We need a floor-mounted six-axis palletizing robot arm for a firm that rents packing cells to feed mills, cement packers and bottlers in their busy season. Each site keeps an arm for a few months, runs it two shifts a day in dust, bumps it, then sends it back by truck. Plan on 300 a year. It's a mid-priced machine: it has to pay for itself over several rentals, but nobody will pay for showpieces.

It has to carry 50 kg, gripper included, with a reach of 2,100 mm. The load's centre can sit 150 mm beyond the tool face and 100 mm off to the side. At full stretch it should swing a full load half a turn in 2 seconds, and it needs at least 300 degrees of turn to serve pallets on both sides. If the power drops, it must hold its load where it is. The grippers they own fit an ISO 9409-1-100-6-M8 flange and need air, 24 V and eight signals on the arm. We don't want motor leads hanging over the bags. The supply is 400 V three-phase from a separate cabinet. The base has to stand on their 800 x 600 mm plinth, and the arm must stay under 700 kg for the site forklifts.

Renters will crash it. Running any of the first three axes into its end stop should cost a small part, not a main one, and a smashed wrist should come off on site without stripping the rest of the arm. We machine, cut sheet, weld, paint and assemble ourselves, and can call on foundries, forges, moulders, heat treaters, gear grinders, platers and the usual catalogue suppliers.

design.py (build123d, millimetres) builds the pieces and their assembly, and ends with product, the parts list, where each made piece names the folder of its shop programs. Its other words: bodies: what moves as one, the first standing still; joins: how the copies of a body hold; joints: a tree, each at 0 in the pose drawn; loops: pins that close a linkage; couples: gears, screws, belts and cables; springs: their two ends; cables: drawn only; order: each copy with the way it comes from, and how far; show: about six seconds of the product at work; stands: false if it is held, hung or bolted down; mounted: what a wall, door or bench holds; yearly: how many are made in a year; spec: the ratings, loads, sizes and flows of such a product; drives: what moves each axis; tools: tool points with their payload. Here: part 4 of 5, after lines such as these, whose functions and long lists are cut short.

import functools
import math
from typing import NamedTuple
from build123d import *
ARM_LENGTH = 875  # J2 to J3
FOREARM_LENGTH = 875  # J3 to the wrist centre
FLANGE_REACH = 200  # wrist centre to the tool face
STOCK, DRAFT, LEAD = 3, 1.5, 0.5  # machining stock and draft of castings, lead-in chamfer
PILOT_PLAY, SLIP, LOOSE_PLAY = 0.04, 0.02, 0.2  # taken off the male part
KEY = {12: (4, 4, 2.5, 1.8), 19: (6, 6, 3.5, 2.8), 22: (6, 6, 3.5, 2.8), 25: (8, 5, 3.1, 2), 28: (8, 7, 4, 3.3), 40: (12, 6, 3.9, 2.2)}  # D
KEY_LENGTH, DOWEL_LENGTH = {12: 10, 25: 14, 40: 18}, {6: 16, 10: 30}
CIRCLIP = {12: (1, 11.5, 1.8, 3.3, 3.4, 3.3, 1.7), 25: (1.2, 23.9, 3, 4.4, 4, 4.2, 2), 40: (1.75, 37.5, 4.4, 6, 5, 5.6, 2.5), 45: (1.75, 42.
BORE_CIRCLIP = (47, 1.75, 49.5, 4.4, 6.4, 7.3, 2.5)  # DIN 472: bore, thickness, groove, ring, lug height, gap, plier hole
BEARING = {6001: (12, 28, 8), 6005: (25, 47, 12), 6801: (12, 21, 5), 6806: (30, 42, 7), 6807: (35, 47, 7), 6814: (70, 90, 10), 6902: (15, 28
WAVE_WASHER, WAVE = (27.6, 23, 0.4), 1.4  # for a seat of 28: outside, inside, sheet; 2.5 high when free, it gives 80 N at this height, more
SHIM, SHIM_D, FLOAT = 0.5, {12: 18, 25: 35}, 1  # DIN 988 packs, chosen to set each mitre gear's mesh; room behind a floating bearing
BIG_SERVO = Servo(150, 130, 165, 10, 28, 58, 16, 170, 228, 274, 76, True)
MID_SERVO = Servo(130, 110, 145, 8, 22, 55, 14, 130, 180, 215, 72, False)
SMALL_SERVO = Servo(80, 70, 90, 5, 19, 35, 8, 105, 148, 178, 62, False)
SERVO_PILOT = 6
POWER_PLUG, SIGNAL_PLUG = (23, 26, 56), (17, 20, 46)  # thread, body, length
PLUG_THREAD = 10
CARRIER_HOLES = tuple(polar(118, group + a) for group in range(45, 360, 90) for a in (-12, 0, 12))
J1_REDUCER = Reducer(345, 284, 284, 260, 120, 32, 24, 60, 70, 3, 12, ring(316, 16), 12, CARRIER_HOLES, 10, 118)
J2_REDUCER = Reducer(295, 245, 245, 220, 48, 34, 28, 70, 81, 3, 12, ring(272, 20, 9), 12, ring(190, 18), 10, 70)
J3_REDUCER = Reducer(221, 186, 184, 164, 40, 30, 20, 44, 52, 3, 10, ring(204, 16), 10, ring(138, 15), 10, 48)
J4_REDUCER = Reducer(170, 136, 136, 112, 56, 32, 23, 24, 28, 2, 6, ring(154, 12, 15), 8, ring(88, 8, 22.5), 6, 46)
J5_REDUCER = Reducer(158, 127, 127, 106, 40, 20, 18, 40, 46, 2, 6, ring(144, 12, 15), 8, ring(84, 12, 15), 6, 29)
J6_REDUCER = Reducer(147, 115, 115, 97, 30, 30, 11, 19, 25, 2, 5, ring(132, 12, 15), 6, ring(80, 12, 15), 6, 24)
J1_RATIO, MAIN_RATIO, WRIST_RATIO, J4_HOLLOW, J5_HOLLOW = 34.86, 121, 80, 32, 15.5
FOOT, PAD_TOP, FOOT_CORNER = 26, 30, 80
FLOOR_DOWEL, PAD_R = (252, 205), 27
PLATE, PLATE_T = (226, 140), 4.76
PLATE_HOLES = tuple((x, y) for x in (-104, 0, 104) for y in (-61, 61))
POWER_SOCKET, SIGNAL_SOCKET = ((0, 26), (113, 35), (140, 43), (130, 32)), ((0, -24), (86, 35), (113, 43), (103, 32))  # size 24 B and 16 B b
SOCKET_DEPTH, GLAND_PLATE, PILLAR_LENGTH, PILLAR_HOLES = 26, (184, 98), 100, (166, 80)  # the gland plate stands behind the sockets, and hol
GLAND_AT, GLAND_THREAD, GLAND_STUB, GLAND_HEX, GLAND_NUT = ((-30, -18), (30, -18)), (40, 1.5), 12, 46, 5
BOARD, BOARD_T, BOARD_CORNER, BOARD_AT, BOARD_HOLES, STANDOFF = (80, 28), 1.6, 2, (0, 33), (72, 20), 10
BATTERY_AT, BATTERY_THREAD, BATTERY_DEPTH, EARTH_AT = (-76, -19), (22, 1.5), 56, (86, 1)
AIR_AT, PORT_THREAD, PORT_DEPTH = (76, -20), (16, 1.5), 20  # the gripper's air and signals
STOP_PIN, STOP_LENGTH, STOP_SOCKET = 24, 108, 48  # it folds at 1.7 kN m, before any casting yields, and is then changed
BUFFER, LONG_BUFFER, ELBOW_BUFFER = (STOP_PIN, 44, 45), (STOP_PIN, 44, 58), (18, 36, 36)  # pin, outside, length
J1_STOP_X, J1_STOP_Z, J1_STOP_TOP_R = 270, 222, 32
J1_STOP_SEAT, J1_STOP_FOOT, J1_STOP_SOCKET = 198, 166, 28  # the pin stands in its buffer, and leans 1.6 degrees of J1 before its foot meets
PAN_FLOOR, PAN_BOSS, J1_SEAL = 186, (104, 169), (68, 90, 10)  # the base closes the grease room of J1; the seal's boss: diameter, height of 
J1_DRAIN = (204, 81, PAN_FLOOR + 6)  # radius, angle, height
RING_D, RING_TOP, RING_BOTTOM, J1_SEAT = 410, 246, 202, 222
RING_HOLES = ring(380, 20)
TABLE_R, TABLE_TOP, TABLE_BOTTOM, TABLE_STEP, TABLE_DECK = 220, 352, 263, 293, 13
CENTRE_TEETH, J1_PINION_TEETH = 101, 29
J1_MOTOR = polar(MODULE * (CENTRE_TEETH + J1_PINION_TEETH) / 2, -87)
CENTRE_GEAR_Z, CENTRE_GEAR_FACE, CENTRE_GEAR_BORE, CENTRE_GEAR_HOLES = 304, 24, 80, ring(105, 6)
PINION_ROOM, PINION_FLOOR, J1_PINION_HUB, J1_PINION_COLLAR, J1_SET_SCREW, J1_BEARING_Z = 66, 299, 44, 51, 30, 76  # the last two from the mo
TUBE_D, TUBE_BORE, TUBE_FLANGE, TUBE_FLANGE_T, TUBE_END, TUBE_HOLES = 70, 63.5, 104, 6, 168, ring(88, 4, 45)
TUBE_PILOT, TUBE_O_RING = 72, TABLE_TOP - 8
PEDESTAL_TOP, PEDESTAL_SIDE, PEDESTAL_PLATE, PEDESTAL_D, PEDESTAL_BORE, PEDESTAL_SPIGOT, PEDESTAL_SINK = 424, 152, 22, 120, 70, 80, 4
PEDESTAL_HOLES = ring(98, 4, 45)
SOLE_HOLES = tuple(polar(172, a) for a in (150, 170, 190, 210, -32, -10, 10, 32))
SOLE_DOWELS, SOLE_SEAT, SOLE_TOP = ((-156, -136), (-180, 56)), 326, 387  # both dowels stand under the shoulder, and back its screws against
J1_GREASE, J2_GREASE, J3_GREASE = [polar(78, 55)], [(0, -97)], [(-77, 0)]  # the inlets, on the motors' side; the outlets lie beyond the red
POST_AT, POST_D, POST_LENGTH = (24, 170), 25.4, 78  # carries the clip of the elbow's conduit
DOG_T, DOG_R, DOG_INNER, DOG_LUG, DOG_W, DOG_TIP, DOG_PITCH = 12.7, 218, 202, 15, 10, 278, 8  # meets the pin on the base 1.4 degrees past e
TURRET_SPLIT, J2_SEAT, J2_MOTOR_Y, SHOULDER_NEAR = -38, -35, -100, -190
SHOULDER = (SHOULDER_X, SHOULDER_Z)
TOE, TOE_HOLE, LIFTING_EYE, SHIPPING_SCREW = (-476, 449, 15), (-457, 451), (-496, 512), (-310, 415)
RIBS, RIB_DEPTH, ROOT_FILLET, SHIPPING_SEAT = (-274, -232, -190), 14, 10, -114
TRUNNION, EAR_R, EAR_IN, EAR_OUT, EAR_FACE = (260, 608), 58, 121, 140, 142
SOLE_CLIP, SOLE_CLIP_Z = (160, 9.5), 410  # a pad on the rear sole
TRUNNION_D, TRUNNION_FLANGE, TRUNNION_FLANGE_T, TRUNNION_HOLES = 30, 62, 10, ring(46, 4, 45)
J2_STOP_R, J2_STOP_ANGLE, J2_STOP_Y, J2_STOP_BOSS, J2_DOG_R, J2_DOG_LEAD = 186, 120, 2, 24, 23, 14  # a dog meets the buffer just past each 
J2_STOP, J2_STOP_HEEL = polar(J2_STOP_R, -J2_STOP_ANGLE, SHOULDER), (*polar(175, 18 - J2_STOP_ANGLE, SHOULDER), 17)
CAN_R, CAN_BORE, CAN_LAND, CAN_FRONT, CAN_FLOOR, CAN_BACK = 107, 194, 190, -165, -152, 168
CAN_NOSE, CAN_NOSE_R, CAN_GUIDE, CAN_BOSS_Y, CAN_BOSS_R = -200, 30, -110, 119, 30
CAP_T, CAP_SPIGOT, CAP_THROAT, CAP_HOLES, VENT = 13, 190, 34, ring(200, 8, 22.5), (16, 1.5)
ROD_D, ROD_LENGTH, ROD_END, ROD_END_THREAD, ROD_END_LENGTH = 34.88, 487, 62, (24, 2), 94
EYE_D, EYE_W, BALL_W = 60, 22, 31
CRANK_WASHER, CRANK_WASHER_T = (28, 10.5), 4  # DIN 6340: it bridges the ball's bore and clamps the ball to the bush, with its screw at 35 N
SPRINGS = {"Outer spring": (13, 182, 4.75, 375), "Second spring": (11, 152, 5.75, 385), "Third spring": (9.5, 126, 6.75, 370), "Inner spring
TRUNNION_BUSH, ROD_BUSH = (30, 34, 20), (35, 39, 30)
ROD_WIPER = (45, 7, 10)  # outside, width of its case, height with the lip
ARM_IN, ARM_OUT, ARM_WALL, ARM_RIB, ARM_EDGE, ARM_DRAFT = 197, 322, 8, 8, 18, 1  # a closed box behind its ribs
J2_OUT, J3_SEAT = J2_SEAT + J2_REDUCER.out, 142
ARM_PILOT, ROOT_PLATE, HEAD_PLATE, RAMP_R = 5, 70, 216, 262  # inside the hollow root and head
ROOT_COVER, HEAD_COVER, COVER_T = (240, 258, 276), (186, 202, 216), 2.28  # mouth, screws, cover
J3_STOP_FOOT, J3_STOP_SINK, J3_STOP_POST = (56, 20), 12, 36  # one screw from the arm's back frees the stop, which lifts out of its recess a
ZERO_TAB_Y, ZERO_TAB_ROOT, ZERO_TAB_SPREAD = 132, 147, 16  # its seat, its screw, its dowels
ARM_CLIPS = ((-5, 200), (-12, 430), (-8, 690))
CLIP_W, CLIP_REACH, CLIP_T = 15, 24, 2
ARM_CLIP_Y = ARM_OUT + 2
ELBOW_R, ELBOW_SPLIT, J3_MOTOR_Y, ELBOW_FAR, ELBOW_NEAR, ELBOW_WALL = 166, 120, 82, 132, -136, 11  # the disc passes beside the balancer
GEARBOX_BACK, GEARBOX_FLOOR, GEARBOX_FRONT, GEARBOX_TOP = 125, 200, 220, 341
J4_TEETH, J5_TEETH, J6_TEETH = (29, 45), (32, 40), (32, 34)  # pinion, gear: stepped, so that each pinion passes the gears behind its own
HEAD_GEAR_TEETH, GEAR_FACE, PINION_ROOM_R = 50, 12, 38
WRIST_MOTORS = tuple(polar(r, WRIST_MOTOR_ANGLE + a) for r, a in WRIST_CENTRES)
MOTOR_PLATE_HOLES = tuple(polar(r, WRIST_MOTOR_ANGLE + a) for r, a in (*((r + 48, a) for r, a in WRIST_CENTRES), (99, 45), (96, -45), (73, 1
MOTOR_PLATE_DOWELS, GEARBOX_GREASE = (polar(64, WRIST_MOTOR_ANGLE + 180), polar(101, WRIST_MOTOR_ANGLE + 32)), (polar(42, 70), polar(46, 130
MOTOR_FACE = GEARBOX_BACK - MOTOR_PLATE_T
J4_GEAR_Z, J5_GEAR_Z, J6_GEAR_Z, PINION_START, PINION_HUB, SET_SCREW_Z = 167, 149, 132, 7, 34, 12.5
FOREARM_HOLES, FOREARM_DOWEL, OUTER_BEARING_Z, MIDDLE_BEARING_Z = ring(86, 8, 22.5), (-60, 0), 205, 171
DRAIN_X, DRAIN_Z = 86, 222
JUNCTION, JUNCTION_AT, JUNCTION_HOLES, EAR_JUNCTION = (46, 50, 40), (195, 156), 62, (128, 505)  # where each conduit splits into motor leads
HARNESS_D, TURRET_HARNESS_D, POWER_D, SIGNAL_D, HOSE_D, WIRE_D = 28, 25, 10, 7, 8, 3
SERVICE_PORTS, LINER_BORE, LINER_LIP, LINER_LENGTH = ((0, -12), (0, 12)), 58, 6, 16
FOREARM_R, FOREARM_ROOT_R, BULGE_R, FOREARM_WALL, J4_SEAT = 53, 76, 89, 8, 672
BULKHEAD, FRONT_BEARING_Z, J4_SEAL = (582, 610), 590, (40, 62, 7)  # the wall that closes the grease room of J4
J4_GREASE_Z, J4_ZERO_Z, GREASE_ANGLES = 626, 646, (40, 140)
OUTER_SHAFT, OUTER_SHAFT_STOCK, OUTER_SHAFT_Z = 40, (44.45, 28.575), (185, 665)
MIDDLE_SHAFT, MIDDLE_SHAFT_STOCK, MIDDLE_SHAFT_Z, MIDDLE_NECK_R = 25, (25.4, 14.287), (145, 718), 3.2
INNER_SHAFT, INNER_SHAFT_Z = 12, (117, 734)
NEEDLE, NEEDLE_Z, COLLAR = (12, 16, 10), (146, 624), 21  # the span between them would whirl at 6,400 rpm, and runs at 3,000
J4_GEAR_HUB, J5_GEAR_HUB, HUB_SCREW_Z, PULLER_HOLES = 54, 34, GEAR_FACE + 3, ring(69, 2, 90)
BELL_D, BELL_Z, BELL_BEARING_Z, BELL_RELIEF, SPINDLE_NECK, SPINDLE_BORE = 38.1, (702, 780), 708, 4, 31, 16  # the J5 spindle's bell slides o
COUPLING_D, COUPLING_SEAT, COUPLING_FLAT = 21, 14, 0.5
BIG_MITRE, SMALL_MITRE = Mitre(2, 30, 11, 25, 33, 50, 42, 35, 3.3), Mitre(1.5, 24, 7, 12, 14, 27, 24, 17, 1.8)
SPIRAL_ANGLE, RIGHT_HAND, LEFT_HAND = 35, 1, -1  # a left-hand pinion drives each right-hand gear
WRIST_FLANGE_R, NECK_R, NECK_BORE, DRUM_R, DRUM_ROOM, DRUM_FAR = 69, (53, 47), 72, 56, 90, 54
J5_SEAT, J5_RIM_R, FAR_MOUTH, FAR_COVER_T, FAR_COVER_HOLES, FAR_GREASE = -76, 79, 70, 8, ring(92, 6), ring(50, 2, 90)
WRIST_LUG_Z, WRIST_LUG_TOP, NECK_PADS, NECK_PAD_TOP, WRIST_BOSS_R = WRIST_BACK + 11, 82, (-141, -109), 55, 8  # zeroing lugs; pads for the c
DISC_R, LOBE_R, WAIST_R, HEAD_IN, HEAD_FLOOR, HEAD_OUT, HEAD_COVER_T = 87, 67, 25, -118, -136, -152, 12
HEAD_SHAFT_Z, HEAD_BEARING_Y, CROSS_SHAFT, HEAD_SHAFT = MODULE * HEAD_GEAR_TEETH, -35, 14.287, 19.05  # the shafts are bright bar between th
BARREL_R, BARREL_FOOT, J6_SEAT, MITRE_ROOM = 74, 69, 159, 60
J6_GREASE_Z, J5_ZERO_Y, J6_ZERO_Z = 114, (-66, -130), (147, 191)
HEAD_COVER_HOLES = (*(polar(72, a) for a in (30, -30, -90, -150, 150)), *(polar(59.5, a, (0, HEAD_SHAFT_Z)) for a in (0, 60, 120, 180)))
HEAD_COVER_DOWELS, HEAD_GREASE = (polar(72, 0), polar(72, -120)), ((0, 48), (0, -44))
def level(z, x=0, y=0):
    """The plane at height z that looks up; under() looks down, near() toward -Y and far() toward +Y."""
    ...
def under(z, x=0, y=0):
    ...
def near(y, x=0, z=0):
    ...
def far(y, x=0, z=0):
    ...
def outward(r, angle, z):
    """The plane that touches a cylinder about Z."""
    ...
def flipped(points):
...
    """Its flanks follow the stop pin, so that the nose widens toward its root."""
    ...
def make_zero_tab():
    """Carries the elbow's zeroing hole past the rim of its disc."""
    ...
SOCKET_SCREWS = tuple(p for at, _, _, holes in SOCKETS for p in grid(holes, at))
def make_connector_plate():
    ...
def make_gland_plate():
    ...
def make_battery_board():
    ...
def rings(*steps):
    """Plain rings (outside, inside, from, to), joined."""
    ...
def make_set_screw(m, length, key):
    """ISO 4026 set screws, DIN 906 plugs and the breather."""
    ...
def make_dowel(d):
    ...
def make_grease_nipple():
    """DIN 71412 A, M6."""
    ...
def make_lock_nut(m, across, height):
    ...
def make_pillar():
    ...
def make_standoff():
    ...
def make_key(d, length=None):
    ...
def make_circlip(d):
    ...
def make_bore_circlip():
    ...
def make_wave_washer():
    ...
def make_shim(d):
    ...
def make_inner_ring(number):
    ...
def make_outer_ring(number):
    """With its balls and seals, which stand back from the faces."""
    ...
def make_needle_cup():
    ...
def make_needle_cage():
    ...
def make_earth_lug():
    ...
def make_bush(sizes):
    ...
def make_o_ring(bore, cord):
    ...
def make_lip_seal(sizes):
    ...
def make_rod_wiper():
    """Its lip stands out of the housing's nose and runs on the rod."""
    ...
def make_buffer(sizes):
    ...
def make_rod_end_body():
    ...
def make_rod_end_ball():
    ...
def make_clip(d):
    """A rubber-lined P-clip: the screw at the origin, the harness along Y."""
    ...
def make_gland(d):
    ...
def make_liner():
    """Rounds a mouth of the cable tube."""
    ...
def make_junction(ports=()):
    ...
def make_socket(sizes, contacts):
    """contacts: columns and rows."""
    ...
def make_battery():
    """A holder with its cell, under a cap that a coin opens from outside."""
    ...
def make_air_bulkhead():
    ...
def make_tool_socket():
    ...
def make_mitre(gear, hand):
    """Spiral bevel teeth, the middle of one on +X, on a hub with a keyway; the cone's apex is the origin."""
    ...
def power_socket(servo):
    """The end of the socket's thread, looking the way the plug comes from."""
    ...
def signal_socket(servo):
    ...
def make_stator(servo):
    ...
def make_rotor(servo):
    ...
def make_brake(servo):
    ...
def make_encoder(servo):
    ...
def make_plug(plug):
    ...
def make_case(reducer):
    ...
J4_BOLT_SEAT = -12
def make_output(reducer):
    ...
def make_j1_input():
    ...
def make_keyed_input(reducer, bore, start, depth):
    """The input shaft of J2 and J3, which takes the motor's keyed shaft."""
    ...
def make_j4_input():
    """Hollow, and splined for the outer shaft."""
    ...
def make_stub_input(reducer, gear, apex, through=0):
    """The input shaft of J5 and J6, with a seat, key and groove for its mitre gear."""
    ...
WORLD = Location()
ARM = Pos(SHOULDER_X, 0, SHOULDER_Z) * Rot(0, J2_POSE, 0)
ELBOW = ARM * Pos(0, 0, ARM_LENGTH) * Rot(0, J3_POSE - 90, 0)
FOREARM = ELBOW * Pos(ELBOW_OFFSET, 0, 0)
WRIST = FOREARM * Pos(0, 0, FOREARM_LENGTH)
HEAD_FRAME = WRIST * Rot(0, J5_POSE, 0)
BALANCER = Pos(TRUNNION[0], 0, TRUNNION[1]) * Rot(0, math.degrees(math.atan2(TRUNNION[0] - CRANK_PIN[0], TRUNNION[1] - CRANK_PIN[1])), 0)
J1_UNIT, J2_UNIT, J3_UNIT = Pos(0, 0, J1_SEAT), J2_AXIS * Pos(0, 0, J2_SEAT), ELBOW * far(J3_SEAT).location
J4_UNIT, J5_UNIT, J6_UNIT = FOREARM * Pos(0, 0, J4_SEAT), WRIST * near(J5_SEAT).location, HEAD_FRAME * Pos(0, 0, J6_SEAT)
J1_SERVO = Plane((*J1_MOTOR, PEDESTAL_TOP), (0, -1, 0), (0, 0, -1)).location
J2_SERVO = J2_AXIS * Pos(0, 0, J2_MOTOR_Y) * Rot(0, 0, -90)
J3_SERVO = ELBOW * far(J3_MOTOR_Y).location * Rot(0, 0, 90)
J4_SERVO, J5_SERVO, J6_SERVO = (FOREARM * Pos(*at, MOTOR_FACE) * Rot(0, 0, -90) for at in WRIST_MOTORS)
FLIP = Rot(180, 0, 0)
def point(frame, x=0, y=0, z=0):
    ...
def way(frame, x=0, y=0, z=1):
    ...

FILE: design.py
def meshed(first, first_teeth, second, second_teeth, contact):
    """The second frame, turned about its Z until a tooth gap meets a tooth of the first at the contact."""
    spots = [(frame.inverse() * Location(contact)).position for frame in (first, second)]
    a, b = (math.degrees(math.atan2(p.Y, p.X)) for p in spots)
    sense = way(first, -spots[0].Y, spots[0].X, 0).dot(way(second, -spots[1].Y, spots[1].X, 0))
    return second * Rot(0, 0, b - math.copysign(1, sense) * a * first_teeth / second_teeth - 180 / second_teeth)


# Each turning shaft, with its keyway on +X
J1_ROTOR = meshed(WORLD, CENTRE_TEETH, J1_SERVO, J1_PINION_TEETH, Vector(J1_MOTOR) * (CENTRE_TEETH / (CENTRE_TEETH + J1_PINION_TEETH)))
J4_ROTOR, J5_ROTOR, J6_ROTOR = (meshed(FOREARM, teeth[1], servo, teeth[0], point(FOREARM, x / 2, y / 2)) for servo, teeth, (x, y) in zip((J4_SERVO, J5_SERVO, J6_SERVO), (J4_TEETH, J5_TEETH, J6_TEETH), WRIST_MOTORS))
WRIST_MITRES = WRIST * FLIP
J5_INPUT = meshed(WRIST_MITRES, BIG_MITRE.teeth, WRIST * near(0).location, BIG_MITRE.teeth, point(WRIST, 0, -1, -1))
CROSS = meshed(WRIST_MITRES, SMALL_MITRE.teeth, WRIST * far(0).location, SMALL_MITRE.teeth, point(WRIST, 0, 1, -1)) * FLIP
HEAD_CROSS = meshed(CROSS, HEAD_GEAR_TEETH, HEAD_FRAME * near(0, 0, HEAD_SHAFT_Z).location, HEAD_GEAR_TEETH, point(HEAD_FRAME, 0, 0, HEAD_SHAFT_Z / 2))
J6_INPUT = meshed(HEAD_CROSS, SMALL_MITRE.teeth, HEAD_FRAME * Pos(0, 0, HEAD_SHAFT_Z), SMALL_MITRE.teeth, point(HEAD_FRAME, 0, -1, HEAD_SHAFT_Z + 1))

# ================================================================ where each copy sits, what holds it, and the order of assembly
PLACES, BODIES, JOINS, FRAME_OF = {}, {"base": []}, [], {}


def mount(name, body, frame, on=Plane.XY, at=CENTRE):
    """Places copies of a piece on a body, and gives their names."""
    names = []
    for spot in at:
        PLACES.setdefault(name, []).append(frame * on.location * Pos(*spot))
        names.append(f"{name}-{len(PLACES[name])}")
        FRAME_OF[names[-1]] = PLACES[name][-1]
    BODIES.setdefault(body, []).extend(names)
    return names


def put(names, direction=None, travel=60):
    return {"put": list(names), "from": direction or way(FRAME_OF[names[0]]), "travel": travel}


def first(names):
    return {"put": list(names)}


def along(names, *moves):
    return {"put": list(names), "path": list(moves)}


def group(name, steps, direction, travel):
    return [{"group": name, "steps": steps}, {"put": ["@" + name], "from": direction, "travel": travel}]


def screws(m, length, body, frame, on, at=CENTRE, kind="Screw"):
    return put(mount(f"{kind} M{m}x{length}", body, frame, on, at), travel=length + 10)


def pressed(names, into):
    JOINS.extend([name, into[0], "press"] for name in names)
    return names


def bearing(number, frame, z, shaft_body, shaft, housing_body, housing):
    inner, outer = mount(f"Bearing {number} inner", shaft_body, frame, level(z)), mount(f"Bearing {number} outer", housing_body, frame, level(z))
    return pressed(inner, shaft) + pressed(outer, housing)


def key(d, z, body, frame, shaft):
    return pressed(mount(f"Key {KEY[d][0]}x{KEY[d][1]}x{KEY_LENGTH[d]}", body, frame, key_plane(d, z)), shaft)


def circlip(d, z, body, frame):
    return mount(f"Circlip {d}", body, frame, level(z))


def hub_screw(frame, seat):
    """Its tip stands on the inner shaft."""
    return put(mount("Set screw M4x4", "inner shaft", frame, seat.offset(4)), travel=30)


def shim(d, z, body, frame):
    return mount(f"Shim {d}", body, frame, level(z))


def dowel(d, at, body, frame, on, into):
    """Half in each of the two pieces that meet at a plane."""
    return put(pressed(mount(f"Dowel {d}x{DOWEL_LENGTH[d]}", body, frame, on.offset(-DOWEL_LENGTH[d] / 2), [at]), into), travel=40)


def output_dowel(axis, reducer, body):
    output = f"{axis} reducer output-1"
    return dowel(reducer.dowel, (reducer.dowel_x, 0), body, FRAME_OF[output], level(reducer.out), [output])


def o_ring(pilot, cord, body, frame, z, side, travel=50):
    return put(mount(f"O-ring {pilot - 2 * cord + 1}x{cord}", body, frame, level(z)), way(frame) * side, travel)


def grease_plugs(body, frame, on, at):
    return put(mount("Grease plug", body, frame, on, at), travel=20)


def reducer_unit(axis, reducer, bodies, frames):
    """The steps that make a reducer ready; bodies and frames: of its case, output and input."""
    parts = [mount(f"{axis} reducer {part}", body, frame)[0] for part, body, frame in zip(("case", "output", "input"), bodies, frames)]
    return [first(parts), o_ring(reducer.pilot, reducer.cord, bodies[0], frames[0], -6, -1)]


def case_screws(reducer, length, body, frame, kind="Screw"):
    return screws(reducer.case_m, length, body, frame, level(reducer.flange), reducer.case_holes, kind)


SERVO_PARTS, PLUG_ENDS = {}, {}


def servo_unit(axis, size, servo, body, frame, rotor_frame, length, set_screw=None, on_pinion=()):
    """The steps that fit a motor, with its pinion (set screw, its length, its height) if it has one, what sits on that, and its plugs."""
    parts = [mount(f"{size} servo {part}", f"{axis} rotor" if part == "rotor" else body, rotor_frame if part == "rotor" else frame)[0] for part in ("stator", "rotor", "brake", "encoder")]
    SERVO_PARTS[axis] = parts
    steps = [first(parts), o_ring(servo.pilot, 2, body, frame, SERVO_PILOT / 2, 1)]
    if set_screw:
        m, long, z = set_screw
        gear = mount(f"{axis} pinion", f"{axis} rotor", rotor_frame)
        steps += group(f"{axis} pinion", [first(gear), *on_pinion], way(frame), 60) if on_pinion else [put(gear)]
        steps += [put(mount(f"Set screw M{m}x{long}", f"{axis} rotor", rotor_frame, set_screw_plane(servo.shaft - SLIP + 2 * long, z)), travel=20)]
    plugs = [mount(name, body, frame, socket) for name, socket in (("Power plug", power_socket(servo)), ("Encoder plug", signal_socket(servo)))]
    PLUG_ENDS[axis] = [FRAME_OF[name] * Pos(0, 0, plug[2] - PLUG_THREAD) for (name,), plug in zip(plugs, (POWER_PLUG, SIGNAL_PLUG))]
    return [*group(f"{axis} motor", steps, -way(frame), 150), put(mount(f"Screw M{servo.m}x{length}", body, frame, under(-servo.flange), servo_holes(servo)), travel=servo.encoder), *(put(plug, travel=20) for plug in plugs)]


def junction(name, body, frame):
    return [put(mount(name, body, frame)), screws(6, 12, body, frame, level(4), [(side * JUNCTION_HOLES / 2, 0) for side in (1, -1)])]


UP, NEAR, FAR, AHEAD, OUT, REARWARD = Vector(0, 0, 1), Vector(0, -1, 0), Vector(0, 1, 0), way(FOREARM), way(HEAD_FRAME), way(BALANCER)

# ---- base and J1
PANEL_FRAME = PANEL.location
GLAND_FRAME = PANEL_FRAME * Pos(0, 0, -PILLAR_LENGTH - PLATE_T)
BOARD_FRAME = GLAND_FRAME * Pos(*BOARD_AT, PLATE_T + STANDOFF) * Rot(0, 0, 180)
EARTH_FRAME = PANEL_FRAME * under(0, *EARTH_AT).location * Rot(0, 0, 180)
TURRET_CLIP = Pos(*SOLE_CLIP, SOLE_CLIP_Z) * Rot(0, 0, 90)
base_steps = [
    first(mount("Base", "base", WORLD)),
    screws(8, 12, "base", WORLD, level(PAD_TOP, *FLOOR_DOWEL)),  # takes the lug of the site's earth conductor
    put(j1_buffer := pressed(mount("Stop buffer", "base", WORLD, level(J1_STOP_SEAT, J1_STOP_X)), ["Base-1"])),
    put(pressed(mount("Stop pin", "base", WORLD, level(J1_STOP_FOOT, J1_STOP_X)), j1_buffer), travel=90),
    put(pressed(mount("Base seal", "base", WORLD, under(PAN_FLOOR - STOCK)), ["Base-1"]), UP),
    grease_plugs("base", WORLD, outward(*J1_DRAIN), CENTRE),
    put(mount("Reducer ring", "base", WORLD)),
    screws(12, 55, "base", WORLD, level(RING_TOP), RING_HOLES, "Painted screw"),
    *group("J1 reducer", reducer_unit("J1", J1_REDUCER, ("base", "turret", "J1 input"), [J1_UNIT] * 3), UP, 100),
    case_screws(J1_REDUCER, 40, "base", J1_UNIT),
    output_dowel("J1", J1_REDUCER, "turret"),
    put(centre_gear := mount("Centre gear", "J1 input", WORLD, level(CENTRE_GEAR_Z))),
    screws(6, 35, "J1 input", WORLD, level(CENTRE_GEAR_Z + CENTRE_GEAR_FACE), CENTRE_GEAR_HOLES),
    put(bearing(6814, WORLD, CENTRE_GEAR_Z + CENTRE_GEAR_FACE - BEARING[6814][2], "turret", ["Cable tube-1"], "J1 input", centre_gear)),
    *group("turret", [
        first(table := mount("Turret ring", "turret", WORLD)),
        put(pressed(mount("Dowel 10x30", "turret", WORLD, level(TABLE_TOP - 14), SOLE_DOWELS), table)),
        *group("cable tube", [
            first(tube := mount("Cable tube", "turret", WORLD, level(TABLE_TOP))),
            *(put(pressed(mount("Tube liner", "turret", WORLD, mouth), tube)) for mouth in (level(TABLE_TOP + TUBE_FLANGE_T), under(TUBE_END))),
            o_ring(TUBE_PILOT, 2, "turret", WORLD, TUBE_O_RING, -1, TUBE_O_RING - TUBE_END + 10),
        ], UP, 200),
        screws(6, 16, "turret", WORLD, level(TABLE_TOP + TUBE_FLANGE_T), TUBE_HOLES),
        put(mount("Turret", "turret", WORLD)),
        screws(16, 50, "turret", WORLD, under(SOLE_SEAT), flipped(SOLE_HOLES)),
        screws(16, 20, "turret", WORLD, near(SHIPPING_SEAT, *SHIPPING_SCREW)),  # takes the shipping brace
        put(pressed(mount("Dowel 10x30", "turret", WORLD, under(TABLE_BOTTOM + 18), DOG_DOWELS), table)),
        put(mount("Stop dog", "turret", WORLD, level(TABLE_BOTTOM - DOG_T)), -UP),
        screws(12, 30, "turret", WORLD, under(TABLE_BOTTOM - DOG_T), DOG_AT),
    ], UP, 200),
    screws(12, 70, "turret", WORLD, level(TABLE_TOP - 13), CARRIER_HOLES),
    grease_plugs("turret", WORLD, level(TABLE_TOP), J1_GREASE),
    put(mount("Turret clip", "turret", TURRET_CLIP), travel=10),
    screws(6, 12, "turret", TURRET_CLIP, level(CLIP_T)),
    along(mount("Motor pedestal", "turret", Pos(*J1_MOTOR)), UP * 10, NEAR * 200),
    screws(8, 70, "turret", Pos(*J1_MOTOR), level(PEDESTAL_TOP - SERVO_PILOT - 10), PEDESTAL_HOLES),
    *servo_unit("J1", "Large", BIG_SERVO, "turret", J1_SERVO, J1_ROTOR, 35, (8, 10, J1_SET_SCREW), [
        put(bearing(6909, J1_ROTOR, J1_BEARING_Z, "J1 rotor", ["J1 pinion-1"], "turret", table), UP, 100),
        put(circlip(*J1_PINION_CLIP, "J1 rotor", J1_ROTOR), UP, 100),
    ]),
    *group("connector plate", [
        first(mount("Connector plate", "base", PANEL_FRAME)),
        put(mount("Power socket", "base", PANEL_FRAME, level(PLATE_T, *POWER_SOCKET[0]))),
        put(mount("Signal socket", "base", PANEL_FRAME, level(PLATE_T, *SIGNAL_SOCKET[0]))),
        screws(4, 8, "base", PANEL_FRAME, level(PLATE_T + 4), SOCKET_SCREWS),
        put(mount("Encoder battery", "base", PANEL_FRAME, level(PLATE_T, *BATTERY_AT))),
        put(mount("Air bulkhead", "base", PANEL_FRAME, level(PLATE_T, *AIR_AT))),
        put(mount("Earth lug", "base", EARTH_FRAME)),
        screws(4, 5, "base", EARTH_FRAME, level(1)),
        *group("gland plate", [
            first(mount("Gland plate", "base", GLAND_FRAME)),
            *(put(mount(f"Conduit gland {d}", "base", GLAND_FRAME, under(0, *at))) for d, at in zip((TURRET_HARNESS_D, HARNESS_D), GLAND_AT)),
            put(mount("Gland nut", "base", GLAND_FRAME, level(PLATE_T), GLAND_AT)),
            put(mount("Standoff", "base", GLAND_FRAME, level(PLATE_T), grid(BOARD_HOLES, BOARD_AT))),
            put(mount("Battery board", "base", BOARD_FRAME)),
            screws(3, 6, "base", BOARD_FRAME, level(BOARD_T), grid(BOARD_HOLES)),
            put(mount("Pillar", "base", GLAND_FRAME, level(PLATE_T), grid(PILLAR_HOLES))),
            screws(6, 16, "base", GLAND_FRAME, under(0), grid(PILLAR_HOLES)),
        ], -way(PANEL_FRAME), 80),
        screws(6, 16, "base", PANEL_FRAME, level(PLATE_T), grid(PILLAR_HOLES)),
    ], way(PANEL_FRAME), 160),
    screws(6, 16, "base", PANEL_FRAME, level(PLATE_T), PLATE_HOLES),
]

# ---- shoulder and balancer
CRANK_FRAME = ARM * near(0, *CRANK).location
TRUNNIONS = (near(-EAR_FACE, *TRUNNION), far(EAR_FACE, *TRUNNION))
shoulder_steps = [
    *group("J2 reducer", reducer_unit("J2", J2_REDUCER, ("turret", "lower arm", "J2 rotor"), (J2_UNIT, ARM * far(J2_SEAT).location, J2_UNIT * Rot(0, 0, -90))), FAR, 150),
    case_screws(J2_REDUCER, 50, "turret", J2_UNIT),
    output_dowel("J2", J2_REDUCER, "lower arm"),
    put(j2_pin := pressed(mount("Stop pin", "turret", WORLD, far(J2_STOP_Y - STOP_SOCKET, *J2_STOP)), ["Turret-1"])),
    put(pressed(mount("Shoulder buffer", "turret", WORLD, far(J2_STOP_Y, *J2_STOP)), j2_pin), travel=70),
    *group("balancer", [
        first(can := mount("Balancer housing", "balancer", BALANCER)),
        put(pressed(mount("Rod bush", "balancer", BALANCER, level(CAN_NOSE + ROD_WIPER[1])), can), -REARWARD),
        put(pressed(mount("Rod wiper", "balancer", BALANCER, under(CAN_NOSE + ROD_WIPER[1])), can)),
        put(pressed(mount("Rod bush", "balancer", BALANCER, level(CAN_GUIDE - ROD_BUSH[2])), can), REARWARD, 330),
        *(put(pressed(mount("Trunnion bush", "balancer", BALANCER, face.offset(-TRUNNION_BUSH[2])), can)) for face in (near(-CAN_BOSS_Y), far(CAN_BOSS_Y))),
        *(put(mount(name, "balancer", BALANCER, level(CAN_FLOOR)), travel=340) for name in SPRINGS),
        *group("piston rod", [
            first(mount("Balancer rod", "rod", BALANCER, level(ROD_END - CRANK_REACH))),
            put(mount("Piston", "rod", BALANCER, level(PISTON_BACK))),
            screws(12, 30, "rod", BALANCER, level(PISTON_BACK - 12.5)),
        ], REARWARD, 560),
        put(mount("Balancer cap", "balancer", BALANCER, level(CAN_BACK))),
        screws(5, 16, "balancer", BALANCER, level(CAN_BACK + CAP_T - 5.5), CAP_HOLES, "Painted screw"),
        *group("rod end", [
            first(mount("Rod end", "rod", BALANCER, level(-CRANK_REACH)) + mount("Rod end ball", "lower arm", CRANK_FRAME)),
            put(mount("Lock nut", "rod", BALANCER, level(ROD_END - CRANK_REACH - 12))),
        ], -REARWARD, 60),
    ], REARWARD, 620),
    *(step for face in TRUNNIONS for step in (
        put(mount("Trunnion pin", "turret", WORLD, face)),
        screws(6, 16, "turret", WORLD, face.offset(TRUNNION_FLANGE_T - 6), TRUNNION_HOLES),
        put(mount("Grease nipple", "turret", WORLD, face.offset(TRUNNION_FLANGE_T)), travel=20))),
    *group("lower arm", [
        first(arm := mount("Lower arm", "lower arm", ARM)),
        put(pressed(mount("Crank bush", "lower arm", CRANK_FRAME, level(ARM_PILOT - J2_OUT)), arm)),
        put(j3_pin := mount("Elbow stop", "lower arm", ARM, near(ARM_IN + J3_STOP_SINK, *ARM_J3_STOP))),
        put(pressed(mount("Elbow buffer", "lower arm", ARM, near(ARM_IN + J3_STOP_SINK - J3_STOP_FOOT[1], *ARM_J3_STOP)), j3_pin)),
        screws(12, 110, "lower arm", ARM, far(ARM_OUT - 14, *ARM_J3_STOP)),
        *(grease_plugs("lower arm", ARM, outlet_plane(z, outlet), CENTRE) for z, outlet in ARM_OUTLETS),
    ], FAR, 120),
    screws(12, 45, "lower arm", ARM, far(ROOT_PLATE), J2_REDUCER.out_holes),
    put(mount("Crank pin", "lower arm", CRANK_FRAME, level(ARM_PILOT - J2_OUT)), travel=150),
    put(mount("Crank washer", "lower arm", CRANK_FRAME, level(BALL_W / 2))),
    screws(10, 120, "lower arm", CRANK_FRAME, level(BALL_W / 2 + CRANK_WASHER_T)),
    *servo_unit("J2", "Large", BIG_SERVO, "turret", J2_SERVO, J2_SERVO, 30),
    grease_plugs("turret", WORLD, near(J2_MOTOR_Y, *SHOULDER), J2_GREASE),
    put(mount("Breather", "balancer", BALANCER, level(CAN_BACK + CAP_T)), travel=20),
]

# ---- elbow and forearm
elbow_steps = [
    *group("elbow", [
        first(elbow := mount("Elbow housing", "elbow", ELBOW)),
        *group("J3 reducer", reducer_unit("J3", J3_REDUCER, ("elbow", "lower arm", "J3 rotor"), (J3_UNIT, ARM * far(J3_SEAT, 0, ARM_LENGTH).location, J3_UNIT * Rot(0, 0, 90))), FAR, 100),
        case_screws(J3_REDUCER, 40, "elbow", J3_UNIT),
        output_dowel("J3", J3_REDUCER, "lower arm"),
        put(bearing(6908, FOREARM, OUTER_BEARING_Z, "outer shaft", ["Outer shaft-1"], "elbow", elbow)),
        dowel(6, FOREARM_DOWEL, "elbow", FOREARM, level(GEARBOX_FRONT), elbow),
        put(forearm := mount("Forearm", "elbow", FOREARM)),
        screws(10, 40, "elbow", FOREARM, under(GEARBOX_FLOOR), FOREARM_HOLES),
        put(pressed(mount("Dowel 6x16", "elbow", FOREARM, under(GEARBOX_BACK + 9), flipped(MOTOR_PLATE_DOWELS)), elbow)),
        grease_plugs("elbow", ELBOW, level(DRAIN_Z, DRAIN_X), CENTRE),
        put(pressed(mount("Dowel 6x16", "elbow", ELBOW, far(ZERO_TAB_Y - 11), ZERO_TAB_DOWELS), elbow)),
        put(mount("Zero tab", "elbow", ELBOW, far(ZERO_TAB_Y))),
        screws(6, 16, "elbow", ELBOW, far(ZERO_TAB_Y + PLATE_T, -ZERO_TAB_ROOT)),
    ], NEAR, 120),
    screws(10, 40, "lower arm", ARM, far(HEAD_PLATE, 0, ARM_LENGTH), J3_REDUCER.out_holes),
    *group("outer shaft", [
        first(outer := mount("Outer shaft", "outer shaft", FOREARM)),
        put(bearing(6908, FOREARM, FRONT_BEARING_Z, "outer shaft", outer, "elbow", forearm), travel=90),
    ], AHEAD, 520),
    put(pressed(mount("Lip seal", "elbow", FOREARM, under(BULKHEAD[1])), forearm), AHEAD, 80),
    along(key(OUTER_SHAFT, OUTER_KEY, "outer shaft", FOREARM, outer), way(FOREARM, 1, 0, 0) * 4.5, AHEAD * -120),
    put(j4_gear := pressed(mount("J4 gear", "outer shaft", FOREARM, level(J4_GEAR_Z)), outer), -AHEAD, 120),
]


def needle(z):
    return pressed(mount("Needle cup", "middle shaft", FOREARM, level(z)), ["Middle shaft-1"]) + mount("Needle cage", "inner shaft", FOREARM, level(z))


# ---- the two long shafts, and the wrist, which slides onto them and comes off with the screws of its reducer
COUPLING = FOREARM * Pos(0, 0, INNER_SHAFT_Z[1])
roll_steps = [
    *group("middle shaft", [
        first(middle := mount("Middle shaft", "middle shaft", FOREARM)),
        put(needle(NEEDLE_Z[0]), -AHEAD),
        put(needle(NEEDLE_Z[1]), travel=120),
        put(circlip(MIDDLE_SHAFT, MIDDLE_CLIPS[1], "middle shaft", FOREARM), -AHEAD),
        put(bearing(6005, FOREARM, MIDDLE_BEARING_Z, "middle shaft", middle, "outer shaft", j4_gear), -AHEAD),
        put(key(MIDDLE_SHAFT, MIDDLE_KEY, "middle shaft", FOREARM, middle)),
    ], -AHEAD, 620),
    put(mount("Bore circlip", "outer shaft", FOREARM, level(MIDDLE_BEARING_Z - BORE_CIRCLIP[1])), -AHEAD),
    put(mount("J5 gear", "middle shaft", FOREARM, level(J5_GEAR_Z)), -AHEAD),
    put(circlip(MIDDLE_SHAFT, MIDDLE_CLIPS[0], "middle shaft", FOREARM), -AHEAD),
    *group("inner shaft", [
        first(inner := mount("Inner shaft", "inner shaft", FOREARM)),
        put(key(INNER_SHAFT, INNER_KEY, "inner shaft", FOREARM, inner)),
        put(mount("J6 gear", "inner shaft", FOREARM, under(J6_GEAR_Z + GEAR_FACE)), -AHEAD),
        hub_screw(FRAME_OF["J6 gear-1"], set_screw_plane(INNER_SHAFT, HUB_SCREW_Z)),
    ], -AHEAD, 640),
    put(pressed(mount("Coupling", "inner shaft", COUPLING), inner)),
    hub_screw(COUPLING, outward(INNER_SHAFT / 2 - COUPLING_FLAT, 0, -COUPLING_SEAT / 2)),

    *group("wrist", [
        first(mount("Wrist body", "wrist", WRIST)),
        *(screws(6, 10, "wrist", WRIST, outward(NECK_PAD_TOP, 180, z)) for z in NECK_PADS),
        *group("pinion carrier", [
            first(carrier := mount("Pinion carrier", "wrist", WRIST)),
            put(mount("Bore circlip", "wrist", FOREARM, level(CARRIER_CLIPS[0]))),
            put(bearing(6005, FOREARM, J5_SPINDLE_BEARING, "middle shaft", ["J5 spindle-1"], "wrist", carrier)),
            put(mount("Bore circlip", "wrist", FOREARM, level(CARRIER_CLIPS[1]))),
            *group("J5 spindle", [
                first(bell := mount("J5 spindle", "middle shaft", FOREARM)),
                put(bearing(6807, FOREARM, BELL_BEARING_Z, "middle shaft", bell, "wrist", carrier), -AHEAD),
                *(put(bearing(6801, FOREARM, z, "inner shaft", ["J6 spindle-1"], "middle shaft", bell), AHEAD * side, 70) for z, side in zip(J6_SPINDLE_BEARINGS, (-1, 1))),
                put(shim(MIDDLE_SHAFT, J5_SPINDLE_BEARING - SHIM, "middle shaft", FOREARM)),
            ], -AHEAD, 160),
            put(shim(MIDDLE_SHAFT, BIG_MITRE.back, "middle shaft", WRIST_MITRES), AHEAD),
            along(key(MIDDLE_SHAFT, BIG_KEY, "middle shaft", WRIST_MITRES, bell), way(FOREARM, 1, 0, 0) * 4, AHEAD * 40),
            put(mount("Large mitre pinion", "middle shaft", WRIST_MITRES), AHEAD),
            put(circlip(MIDDLE_SHAFT, -BIG_MITRE.front, "middle shaft", WRIST)),
            *group("J6 spindle", [
                first(spindle := mount("J6 spindle", "inner shaft", FOREARM)),
                put(circlip(INNER_SHAFT, J6_SPINDLE_CLIPS[0], "inner shaft", FOREARM), -AHEAD),
            ], -AHEAD, 180),
            put(shim(INNER_SHAFT, SMALL_MITRE.back, "inner shaft", WRIST_MITRES), AHEAD),
            along(key(INNER_SHAFT, FOREARM_LENGTH - SMALL_KEY, "inner shaft", FOREARM, spindle), way(FOREARM, 1, 0, 0) * 4, AHEAD * 40),
            put(mount("Small mitre pinion", "inner shaft", WRIST_MITRES), AHEAD),
            put(shim(INNER_SHAFT, -SMALL_MITRE.front, "inner shaft", WRIST)),
            put(circlip(INNER_SHAFT, J6_SPINDLE_CLIPS[1], "inner shaft", FOREARM)),
        ], -AHEAD, 200),
        *group("J4 reducer", [*reducer_unit("J4", J4_REDUCER, ("elbow", "wrist", "outer shaft"), [J4_UNIT] * 3), output_dowel("J4", J4_REDUCER, "wrist")], -AHEAD, 60),
        screws(8, 55, "wrist", J4_UNIT, under(J4_BOLT_SEAT), J4_REDUCER.out_holes),
    ], AHEAD, 140),
    *(along(mount("Screw M6x35", "elbow", J4_UNIT, level(J4_REDUCER.flange), [at]), AHEAD * 45, way(FOREARM, *at, 0) * 120) for at in J4_REDUCER.case_holes),
    *group("motor plate", [
        first(plate := mount("Motor plate", "elbow", FOREARM)),
        put(mount("Wave washer", "elbow", FOREARM, level(GEARBOX_BACK - BEARING[6001][2] - WAVE))),  # holds the inner shaft against the J6 spindle
        put(bearing(6001, FOREARM, GEARBOX_BACK - BEARING[6001][2], "inner shaft", inner, "elbow", plate)),
        grease_plugs("elbow", FOREARM, under(MOTOR_FACE), flipped(GEARBOX_GREASE)),
    ], -AHEAD, 40),
    screws(8, 20, "elbow", FOREARM, under(MOTOR_FACE + 8.5), flipped(MOTOR_PLATE_HOLES)),
    *servo_unit("J5", "Small", SMALL_SERVO, "elbow", J5_SERVO, J5_ROTOR, 16, (5, 8, SET_SCREW_Z)),
    *servo_unit("J4", "Small", SMALL_SERVO, "elbow", J4_SERVO, J4_ROTOR, 16, (5, 8, SET_SCREW_Z), [put(bearing(6806, J4_ROTOR, GEARBOX_FLOOR - MOTOR_FACE, "J4 rotor", ["J4 pinion-1"], "elbow", elbow))]),
    *servo_unit("J6", "Small", SMALL_SERVO, "elbow", J6_SERVO, J6_ROTOR, 16, (5, 8, SET_SCREW_Z)),
    grease_plugs("elbow", ELBOW, near(J3_MOTOR_Y), J3_GREASE),
    *servo_unit("J3", "Medium", MID_SERVO, "elbow", J3_SERVO, J3_SERVO, 30),
]


def mitre_on_input(gear, name, body, frame, shaft):
    """Key, mitre gear and circlip on a reducer's input stub."""
    return [put(key(gear.bore, (gear.front + gear.back) / 2, body, frame, [shaft])), put(mount(name, body, frame), -way(frame), 40),
            put(circlip(gear.bore, gear.front - CIRCLIP[gear.bore][0], body, frame), -way(frame), 20)]


def into_mesh(gear, frame, *steps):
    """The last step brings a spiral mitre into mesh: it turns as it goes in."""
    mean = gear.module * gear.teeth - gear.face / math.sqrt(2)
    return [*steps[:-1], {**steps[-1], "at": point(frame), "lead": round(math.pi * mean * math.sqrt(2) / math.tan(math.radians(SPIRAL_ANGLE)))}]


# ---- wrist bend and tool flange
HEAD_COVER_FRAME = HEAD_FRAME * far(HEAD_OUT).location
head_steps = [
    *into_mesh(BIG_MITRE, J5_INPUT, *group("J5 reducer", [
        *reducer_unit("J5", J5_REDUCER, ("wrist", "head", "J5 input"), (J5_UNIT, HEAD_FRAME * near(J5_SEAT).location, J5_INPUT * Pos(0, 0, -J5_SEAT))),
        *mitre_on_input(BIG_MITRE, "Large mitre gear", "J5 input", J5_INPUT, "J5 reducer input-1"),
    ], NEAR, 80)),
    case_screws(J5_REDUCER, 30, "wrist", J5_UNIT),
    {"group": "head", "steps": [
        first(head := mount("Head", "head", HEAD_FRAME)),
        put(pressed(mount("Dowel 6x16", "head", HEAD_FRAME, near(HEAD_OUT + 9), HEAD_COVER_DOWELS), head)),
        *(grease_plugs("head", HEAD_FRAME, outward(BARREL_R, angle, J6_GREASE_Z), CENTRE) for angle in GREASE_ANGLES),
        put(mount("Wave washer", "head", HEAD_CROSS, level(-HEAD_BEARING_Y - WAVE)), travel=130),  # pushes the shaft the way its mitre gear does
        *group("head shaft", [
            first(head_shaft := mount("Head shaft", "head shaft", HEAD_CROSS)),
            put(bearing(6902, HEAD_CROSS, -HEAD_BEARING_Y, "head shaft", head_shaft, "head", head), FAR),
            *(put(key(INNER_SHAFT, z, "head shaft", HEAD_CROSS, head_shaft)) for z in HEAD_KEYS),
        ], NEAR, 150),
        along(mount("Small mitre pinion", "head shaft", HEAD_CROSS), FAR * 17, OUT * 110),
        along(circlip(INNER_SHAFT, SMALL_MITRE.front - CIRCLIP[12][0], "head shaft", HEAD_CROSS), FAR * 5, OUT * 110),
        *into_mesh(SMALL_MITRE, J6_INPUT, *group("J6 reducer", [
            *reducer_unit("J6", J6_REDUCER, ("head", "flange", "J6 input"), (J6_UNIT, J6_UNIT, J6_INPUT * Pos(0, 0, J6_SEAT - HEAD_SHAFT_Z))),
            *mitre_on_input(SMALL_MITRE, "Small mitre gear", "J6 input", J6_INPUT, "J6 reducer input-1"),
        ], OUT, 90)),
        case_screws(J6_REDUCER, 20, "head", J6_UNIT, "Painted screw"),
        output_dowel("J6", J6_REDUCER, "flange"),
        put(mount("Tool flange", "flange", HEAD_FRAME)),
        screws(6, 20, "flange", HEAD_FRAME, level(FLANGE_REACH - 7), J6_REDUCER.out_holes),
    ]},
    along(["@head"], NEAR * 5, OUT * 220),
    output_dowel("J5", J5_REDUCER, "head"),
    screws(8, 20, "head", HEAD_FRAME, near(HEAD_FLOOR + 8), J5_REDUCER.out_holes),
    *into_mesh(SMALL_MITRE, CROSS, put(mount("Small mitre gear", "cross shaft", CROSS * FLIP))),
    *group("cross shaft", [
        first(cross := mount("Cross shaft", "cross shaft", CROSS)),
        *(put(key(INNER_SHAFT, z, "cross shaft", CROSS, cross)) for z in CROSS_KEYS),
        put(mount("Head gear", "cross shaft", CROSS, level(HEAD_GEAR_Y))),
        put(bearing(6001, CROSS, -HEAD_OUT, "cross shaft", cross, "head", ["Head cover-1"])),
    ], NEAR, 200),
    put(shim(INNER_SHAFT, SMALL_MITRE.back, "cross shaft", CROSS * FLIP)),
    *group("wrist cover", [  # its bearing goes on while the head is open, with an anvil under the cross shaft's other end
        first(lid := mount("Wrist cover", "wrist", WRIST, far(0))),
        put(bearing(6001, WRIST * far(0).location, SMALL_MITRE.back + SHIM, "cross shaft", cross, "wrist", lid), NEAR),
        o_ring(FAR_MOUTH, 2, "wrist", WRIST * far(0).location, DRUM_FAR - 4, -1),
        grease_plugs("wrist", WRIST, far(DRUM_FAR + FAR_COVER_T), FAR_GREASE),
    ], FAR, 50),
    screws(5, 16, "wrist", WRIST, far(DRUM_FAR + FAR_COVER_T), FAR_COVER_HOLES),
    put(mount("Head gear", "head shaft", HEAD_CROSS, level(HEAD_GEAR_Y))),
    put(shim(INNER_SHAFT, -HEAD_OUT, "head shaft", HEAD_CROSS)),
    *group("head cover", [  # it slides over the floating ring of the cross shaft's bearing
        first(lid := mount("Head cover", "head", HEAD_COVER_FRAME)),
        put(mount("Wave washer", "head", CROSS, level(SHAFT_END_Y)), FAR),  # laid in grease; it takes up the end float across the joint
        put(bearing(6001, HEAD_CROSS, SHIM - HEAD_OUT, "head shaft", head_shaft, "head", lid), FAR),
        grease_plugs("head", HEAD_FRAME, near(HEAD_OUT - HEAD_COVER_T), HEAD_GREASE),
    ], NEAR, 40),
    screws(5, 16, "head", HEAD_FRAME, near(HEAD_OUT - HEAD_COVER_T + 5.5), HEAD_COVER_HOLES, "Painted screw"),
]

# ---- covers and harness fittings
TURRET_JUNCTION = Plane((EAR_JUNCTION[0], -EAR_OUT - 1, EAR_JUNCTION[1]), (0, 0, -1), (0, -1, 0)).location
ELBOW_JUNCTION = ELBOW * near(ELBOW_NEAR - 1, *JUNCTION_AT).location
cover_steps = [
    *(step for name, z, cover in (("Root cover", 0, ROOT_COVER), ("Elbow cover", ARM_LENGTH, HEAD_COVER)) for step in (
        put(mount(name, "lower arm", ARM, far(ARM_OUT + 2, 0, z))), screws(6, 10, "lower arm", ARM, far(ARM_OUT + 2 + COVER_T, 0, z), cover_holes(cover)))),
    put(mount("Harness clip", "lower arm", ARM, far(ARM_CLIP_Y), flipped(ARM_CLIPS))),
    screws(6, 12, "lower arm", ARM, far(ARM_CLIP_Y + CLIP_T), flipped(ARM_CLIPS)),
    put(mount("Clip post", "turret", WORLD, level(TABLE_TOP, *POST_AT)), travel=10),
    put(mount("Harness clip", "turret", WORLD, level(TABLE_TOP + POST_LENGTH, *POST_AT))),
    screws(6, 90, "turret", WORLD, level(TABLE_TOP + POST_LENGTH + CLIP_T, *POST_AT)),
    *junction("Harness junction", "turret", TURRET_JUNCTION),
    *junction("Service junction", "elbow", ELBOW_JUNCTION),
    *(put(mount(name, "elbow", ELBOW_JUNCTION, level(JUNCTION[2], *at)), travel=30) for name, at in zip(("Air bulkhead", "Tool socket"), SERVICE_PORTS)),
    *(grease_plugs("elbow", FOREARM, outward(BULGE_R, angle, J4_GREASE_Z), CENTRE) for angle in GREASE_ANGLES),
]


def copies(name, piece):
    return [place * piece for place in PLACES[name]]


if __name__ == "__main__":
    assembly = Compound(children=[
        *copies("Base", make_base()),  # Base
        *copies("Reducer ring", make_reducer_ring()),  # Reducer ring
        *copies("J1 reducer case", make_case(J1_REDUCER)),  # J1 reducer case
        *copies("J1 reducer output", make_output(J1_REDUCER)),  # J1 reducer output
        *copies("J1 reducer input", make_j1_input()),  # J1 reducer input
        *copies("Centre gear", make_centre_gear()),  # Centre gear
        *copies("Bearing 6814 inner", make_inner_ring(6814)),  # Bearing 6814 inner
        *copies("Bearing 6814 outer", make_outer_ring(6814)),  # Bearing 6814 outer
        *copies("Turret ring", make_turret_ring()),  # Turret ring
        *copies("Cable tube", make_cable_tube()),  # Cable tube
        *copies("Turret", make_turret()),  # Turret
        *copies("Stop dog", make_stop_dog()),  # Stop dog
        *copies("Zero tab", make_zero_tab()),  # Zero tab
        *copies("Grease plug", make_set_screw(10, 8, 5)),  # Grease plug
        *copies("Motor pedestal", make_motor_pedestal()),  # Motor pedestal
        *copies("Large servo stator", make_stator(BIG_SERVO)),  # Large servo stator
        *copies("Large servo rotor", make_rotor(BIG_SERVO)),  # Large servo rotor
        *copies("Large servo brake", make_brake(BIG_SERVO)),  # Large servo brake
        *copies("Large servo encoder", make_encoder(BIG_SERVO)),  # Large servo encoder
        *copies("J1 pinion", make_j1_pinion()),  # J1 pinion
        *copies("Bearing 6909 inner", make_inner_ring(6909)),  # Bearing 6909 inner
        *copies("Bearing 6909 outer", make_outer_ring(6909)),  # Bearing 6909 outer
        *copies("Power plug", make_plug(POWER_PLUG)),  # Power plug
        *copies("Encoder plug", make_plug(SIGNAL_PLUG)),  # Encoder plug
        *copies("Stop buffer", make_buffer(BUFFER)),  # Stop buffer
        *copies("Shoulder buffer", make_buffer(LONG_BUFFER)),  # Shoulder buffer
        *copies("Elbow buffer", make_buffer(ELBOW_BUFFER)),  # Elbow buffer
        *copies("Elbow stop", make_elbow_stop()),  # Elbow stop
        *copies("Base seal", make_lip_seal(J1_SEAL)),  # Base seal
        *copies("Stop pin", make_stop_pin()),  # Stop pin
        *copies("Connector plate", make_connector_plate()),  # Connector plate
        *copies("Power socket", make_socket(POWER_SOCKET, (13, 3))),  # Power socket
        *copies("Signal socket", make_socket(SIGNAL_SOCKET, (12, 6))),  # Signal socket
        *copies("Air bulkhead", make_air_bulkhead()),  # Air bulkhead
        *copies("Pillar", make_pillar()),  # Pillar
        *copies("Gland plate", make_gland_plate()),  # Gland plate
        *copies("Conduit gland 25", make_gland(TURRET_HARNESS_D)),  # Conduit gland 25
        *copies("Conduit gland 28", make_gland(HARNESS_D)),  # Conduit gland 28
        *copies("Gland nut", make_lock_nut(GLAND_THREAD[0], GLAND_HEX, GLAND_NUT)),  # Gland nut
        *copies("Standoff", make_standoff()),  # Standoff
        *copies("Battery board", make_battery_board()),  # Battery board
        *copies("Encoder battery", make_battery()),  # Encoder battery
        *copies("Earth lug", make_earth_lug()),  # Earth lug
        *copies("J2 reducer case", make_case(J2_REDUCER)),  # J2 reducer case
        *copies("J2 reducer output", make_output(J2_REDUCER)),  # J2 reducer output
        *copies("J2 reducer input", make_keyed_input(J2_REDUCER, BIG_SERVO.shaft, J2_MOTOR_Y - J2_SEAT + 8, BIG_SERVO.shaft_length - 4)),  # J2 reducer input
        *copies("Balancer housing", make_balancer_housing()),  # Balancer housing
        *copies("Rod bush", make_bush(ROD_BUSH)),  # Rod bush
        *copies("Rod wiper", make_rod_wiper()),  # Rod wiper
        *copies("Trunnion bush", make_bush(TRUNNION_BUSH)),  # Trunnion bush
        *copies("Outer spring", make_outer_spring()),  # Outer spring
        *copies("Second spring", make_second_spring()),  # Second spring
        *copies("Third spring", make_third_spring()),  # Third spring
        *copies("Inner spring", make_inner_spring()),  # Inner spring
        *copies("Balancer rod", make_balancer_rod()),  # Balancer rod
        *copies("Piston", make_piston()),  # Piston
        *copies("Rod end", make_rod_end_body()),  # Rod end
        *copies("Rod end ball", make_rod_end_ball()),  # Rod end ball
        *copies("Lock nut", make_lock_nut(ROD_END_THREAD[0], 36, 12)),  # Lock nut
        *copies("Balancer cap", make_balancer_cap()),  # Balancer cap
        *copies("Trunnion pin", make_trunnion_pin()),  # Trunnion pin
        *copies("Grease nipple", make_grease_nipple()),  # Grease nipple
        *copies("Lower arm", make_lower_arm()),  # Lower arm
        *copies("Crank bush", make_crank_bush()),  # Crank bush
        *copies("Crank pin", make_crank_pin()),  # Crank pin
        *copies("Crank washer", rings((*CRANK_WASHER, 0, CRANK_WASHER_T))),  # Crank washer
        *copies("Breather", make_set_screw(VENT[0], 10, 8)),  # Breather
        *copies("Elbow housing", make_elbow_housing()),  # Elbow housing
        *copies("J3 reducer case", make_case(J3_REDUCER)),  # J3 reducer case
        *copies("J3 reducer output", make_output(J3_REDUCER)),  # J3 reducer output
        *copies("J3 reducer input", make_keyed_input(J3_REDUCER, MID_SERVO.shaft, J3_MOTOR_Y - J3_SEAT + 8, MID_SERVO.shaft_length - 4)),  # J3 reducer input
        *copies("Bearing 6908 inner", make_inner_ring(6908)),  # Bearing 6908 inner
        *copies("Bearing 6908 outer", make_outer_ring(6908)),  # Bearing 6908 outer
        *copies("Forearm", make_forearm()),  # Forearm
        *copies("Outer shaft", make_outer_shaft()),  # Outer shaft
        *copies("J4 gear", make_j4_gear()),  # J4 gear
        *copies("Wrist body", make_wrist_body()),  # Wrist body
        *copies("Middle shaft", make_middle_shaft()),  # Middle shaft
        *copies("Needle cup", make_needle_cup()),  # Needle cup
        *copies("Needle cage", make_needle_cage()),  # Needle cage
        *copies("Bearing 6005 inner", make_inner_ring(6005)),  # Bearing 6005 inner
        *copies("Bearing 6005 outer", make_outer_ring(6005)),  # Bearing 6005 outer
        *copies("Pinion carrier", make_pinion_carrier()),  # Pinion carrier
        *copies("J5 spindle", make_j5_spindle()),  # J5 spindle
        *copies("J6 spindle", make_j6_spindle()),  # J6 spindle
        *copies("Coupling", make_coupling()),  # Coupling
        *copies("Bearing 6807 inner", make_inner_ring(6807)),  # Bearing 6807 inner
        *copies("Bearing 6807 outer", make_outer_ring(6807)),  # Bearing 6807 outer
        *copies("Bearing 6801 inner", make_inner_ring(6801)),  # Bearing 6801 inner
        *copies("Bearing 6801 outer", make_outer_ring(6801)),  # Bearing 6801 outer
        *copies("Large mitre pinion", make_mitre(BIG_MITRE, LEFT_HAND)),  # Large mitre pinion
        *copies("Large mitre gear", make_mitre(BIG_MITRE, RIGHT_HAND)),  # Large mitre gear
        *copies("Inner shaft", make_inner_shaft()),  # Inner shaft
        *copies("Small mitre pinion", make_mitre(SMALL_MITRE, LEFT_HAND)),  # Small mitre pinion
        *copies("Small mitre gear", make_mitre(SMALL_MITRE, RIGHT_HAND)),  # Small mitre gear
        *copies("J4 reducer case", make_case(J4_REDUCER)),  # J4 reducer case
        *copies("J4 reducer output", make_output(J4_REDUCER)),  # J4 reducer output
        *copies("J4 reducer input", make_j4_input()),  # J4 reducer input
        *copies("J5 gear", make_j5_gear()),  # J5 gear
        *copies("J6 gear", make_j6_gear()),  # J6 gear
        *copies("Motor plate", make_motor_plate()),  # Motor plate
        *copies("Bearing 6001 inner", make_inner_ring(6001)),  # Bearing 6001 inner
        *copies("Bearing 6001 outer", make_outer_ring(6001)),  # Bearing 6001 outer
        *copies("Small servo stator", make_stator(SMALL_SERVO)),  # Small servo stator
        *copies("Small servo rotor", make_rotor(SMALL_SERVO)),  # Small servo rotor
        *copies("Small servo brake", make_brake(SMALL_SERVO)),  # Small servo brake
        *copies("Small servo encoder", make_encoder(SMALL_SERVO)),  # Small servo encoder
        *copies("J5 pinion", make_j5_pinion()),  # J5 pinion
        *copies("J4 pinion", make_j4_pinion()),  # J4 pinion
        *copies("Bearing 6806 inner", make_inner_ring(6806)),  # Bearing 6806 inner
        *copies("Bearing 6806 outer", make_outer_ring(6806)),  # Bearing 6806 outer
        *copies("J6 pinion", make_j6_pinion()),  # J6 pinion
        *copies("Medium servo stator", make_stator(MID_SERVO)),  # Medium servo stator
        *copies("Medium servo rotor", make_rotor(MID_SERVO)),  # Medium servo rotor
        *copies("Medium servo brake", make_brake(MID_SERVO)),  # Medium servo brake
        *copies("Medium servo encoder", make_encoder(MID_SERVO)),  # Medium servo encoder
        *copies("J5 reducer case", make_case(J5_REDUCER)),  # J5 reducer case
        *copies("J5 reducer output", make_output(J5_REDUCER)),  # J5 reducer output
        *copies("J5 reducer input", make_stub_input(J5_REDUCER, BIG_MITRE, -J5_SEAT, J5_HOLLOW)),  # J5 reducer input
        *copies("Head", make_head()),  # Head
        *copies("Head shaft", make_head_shaft()),  # Head shaft
        *copies("Bearing 6902 inner", make_inner_ring(6902)),  # Bearing 6902 inner
        *copies("Bearing 6902 outer", make_outer_ring(6902)),  # Bearing 6902 outer
        *copies("J6 reducer case", make_case(J6_REDUCER)),  # J6 reducer case
        *copies("J6 reducer output", make_output(J6_REDUCER)),  # J6 reducer output
        *copies("J6 reducer input", make_stub_input(J6_REDUCER, SMALL_MITRE, J6_SEAT - HEAD_SHAFT_Z)),  # J6 reducer input
        *copies("Lip seal", make_lip_seal(J4_SEAL)),  # Lip seal
        *copies("Tool flange", make_tool_flange()),  # Tool flange
        *copies("Cross shaft", make_cross_shaft()),  # Cross shaft
        *copies("Head gear", make_head_gear()),  # Head gear
        *copies("Head cover", make_head_cover()),  # Head cover
        *copies("Wrist cover", make_wrist_cover()),  # Wrist cover
        *copies("Root cover", make_root_cover()),  # Root cover
        *copies("Elbow cover", make_elbow_cover()),  # Elbow cover
        *copies("Harness clip", make_clip(HARNESS_D)),  # Harness clip
        *copies("Turret clip", make_clip(TURRET_HARNESS_D)),  # Turret clip
        *copies("Tube liner", make_liner()),  # Tube liner
        *copies("Clip post", make_clip_post()),  # Clip post
        *copies("Harness junction", make_junction()),  # Harness junction
        *copies("Service junction", make_junction(SERVICE_PORTS)),  # Service junction
        *copies("Tool socket", make_tool_socket()),  # Tool socket
        *copies("Circlip 12", make_circlip(12)),  # Circlip 12
        *copies("Circlip 25", make_circlip(25)),  # Circlip 25
        *copies("Circlip 45", make_circlip(45)),  # Circlip 45
        *copies("Bore circlip", make_bore_circlip()),  # Bore circlip
        *copies("Wave washer", make_wave_washer()),  # Wave washer
        *copies("Shim 12", make_shim(INNER_SHAFT)),  # Shim 12
        *copies("Shim 25", make_shim(MIDDLE_SHAFT)),  # Shim 25
        *copies("Dowel 6x16", make_dowel(6)),  # Dowel 6x16
        *copies("Dowel 10x30", make_dowel(10)),  # Dowel 10x30
        *copies("Key 4x4x10", make_key(INNER_SHAFT)),  # Key 4x4x10
        *copies("Key 8x5x14", make_key(MIDDLE_SHAFT)),  # Key 8x5x14
        *copies("Key 12x6x18", make_key(OUTER_SHAFT)),  # Key 12x6x18
        *copies("O-ring 67x2", make_o_ring(67, 2)),  # O-ring 67x2
        *copies("O-ring 69x2", make_o_ring(69, 2)),  # O-ring 69x2
        *copies("O-ring 107x2", make_o_ring(107, 2)),  # O-ring 107x2
        *copies("O-ring 112x2", make_o_ring(112, 2)),  # O-ring 112x2
        *copies("O-ring 124x2", make_o_ring(124, 2)),  # O-ring 124x2
        *copies("O-ring 127x2", make_o_ring(127, 2)),  # O-ring 127x2
        *copies("O-ring 133x2", make_o_ring(133, 2)),  # O-ring 133x2
        *copies("O-ring 181x3", make_o_ring(181, 3)),  # O-ring 181x3
        *copies("O-ring 240x3", make_o_ring(240, 3)),  # O-ring 240x3
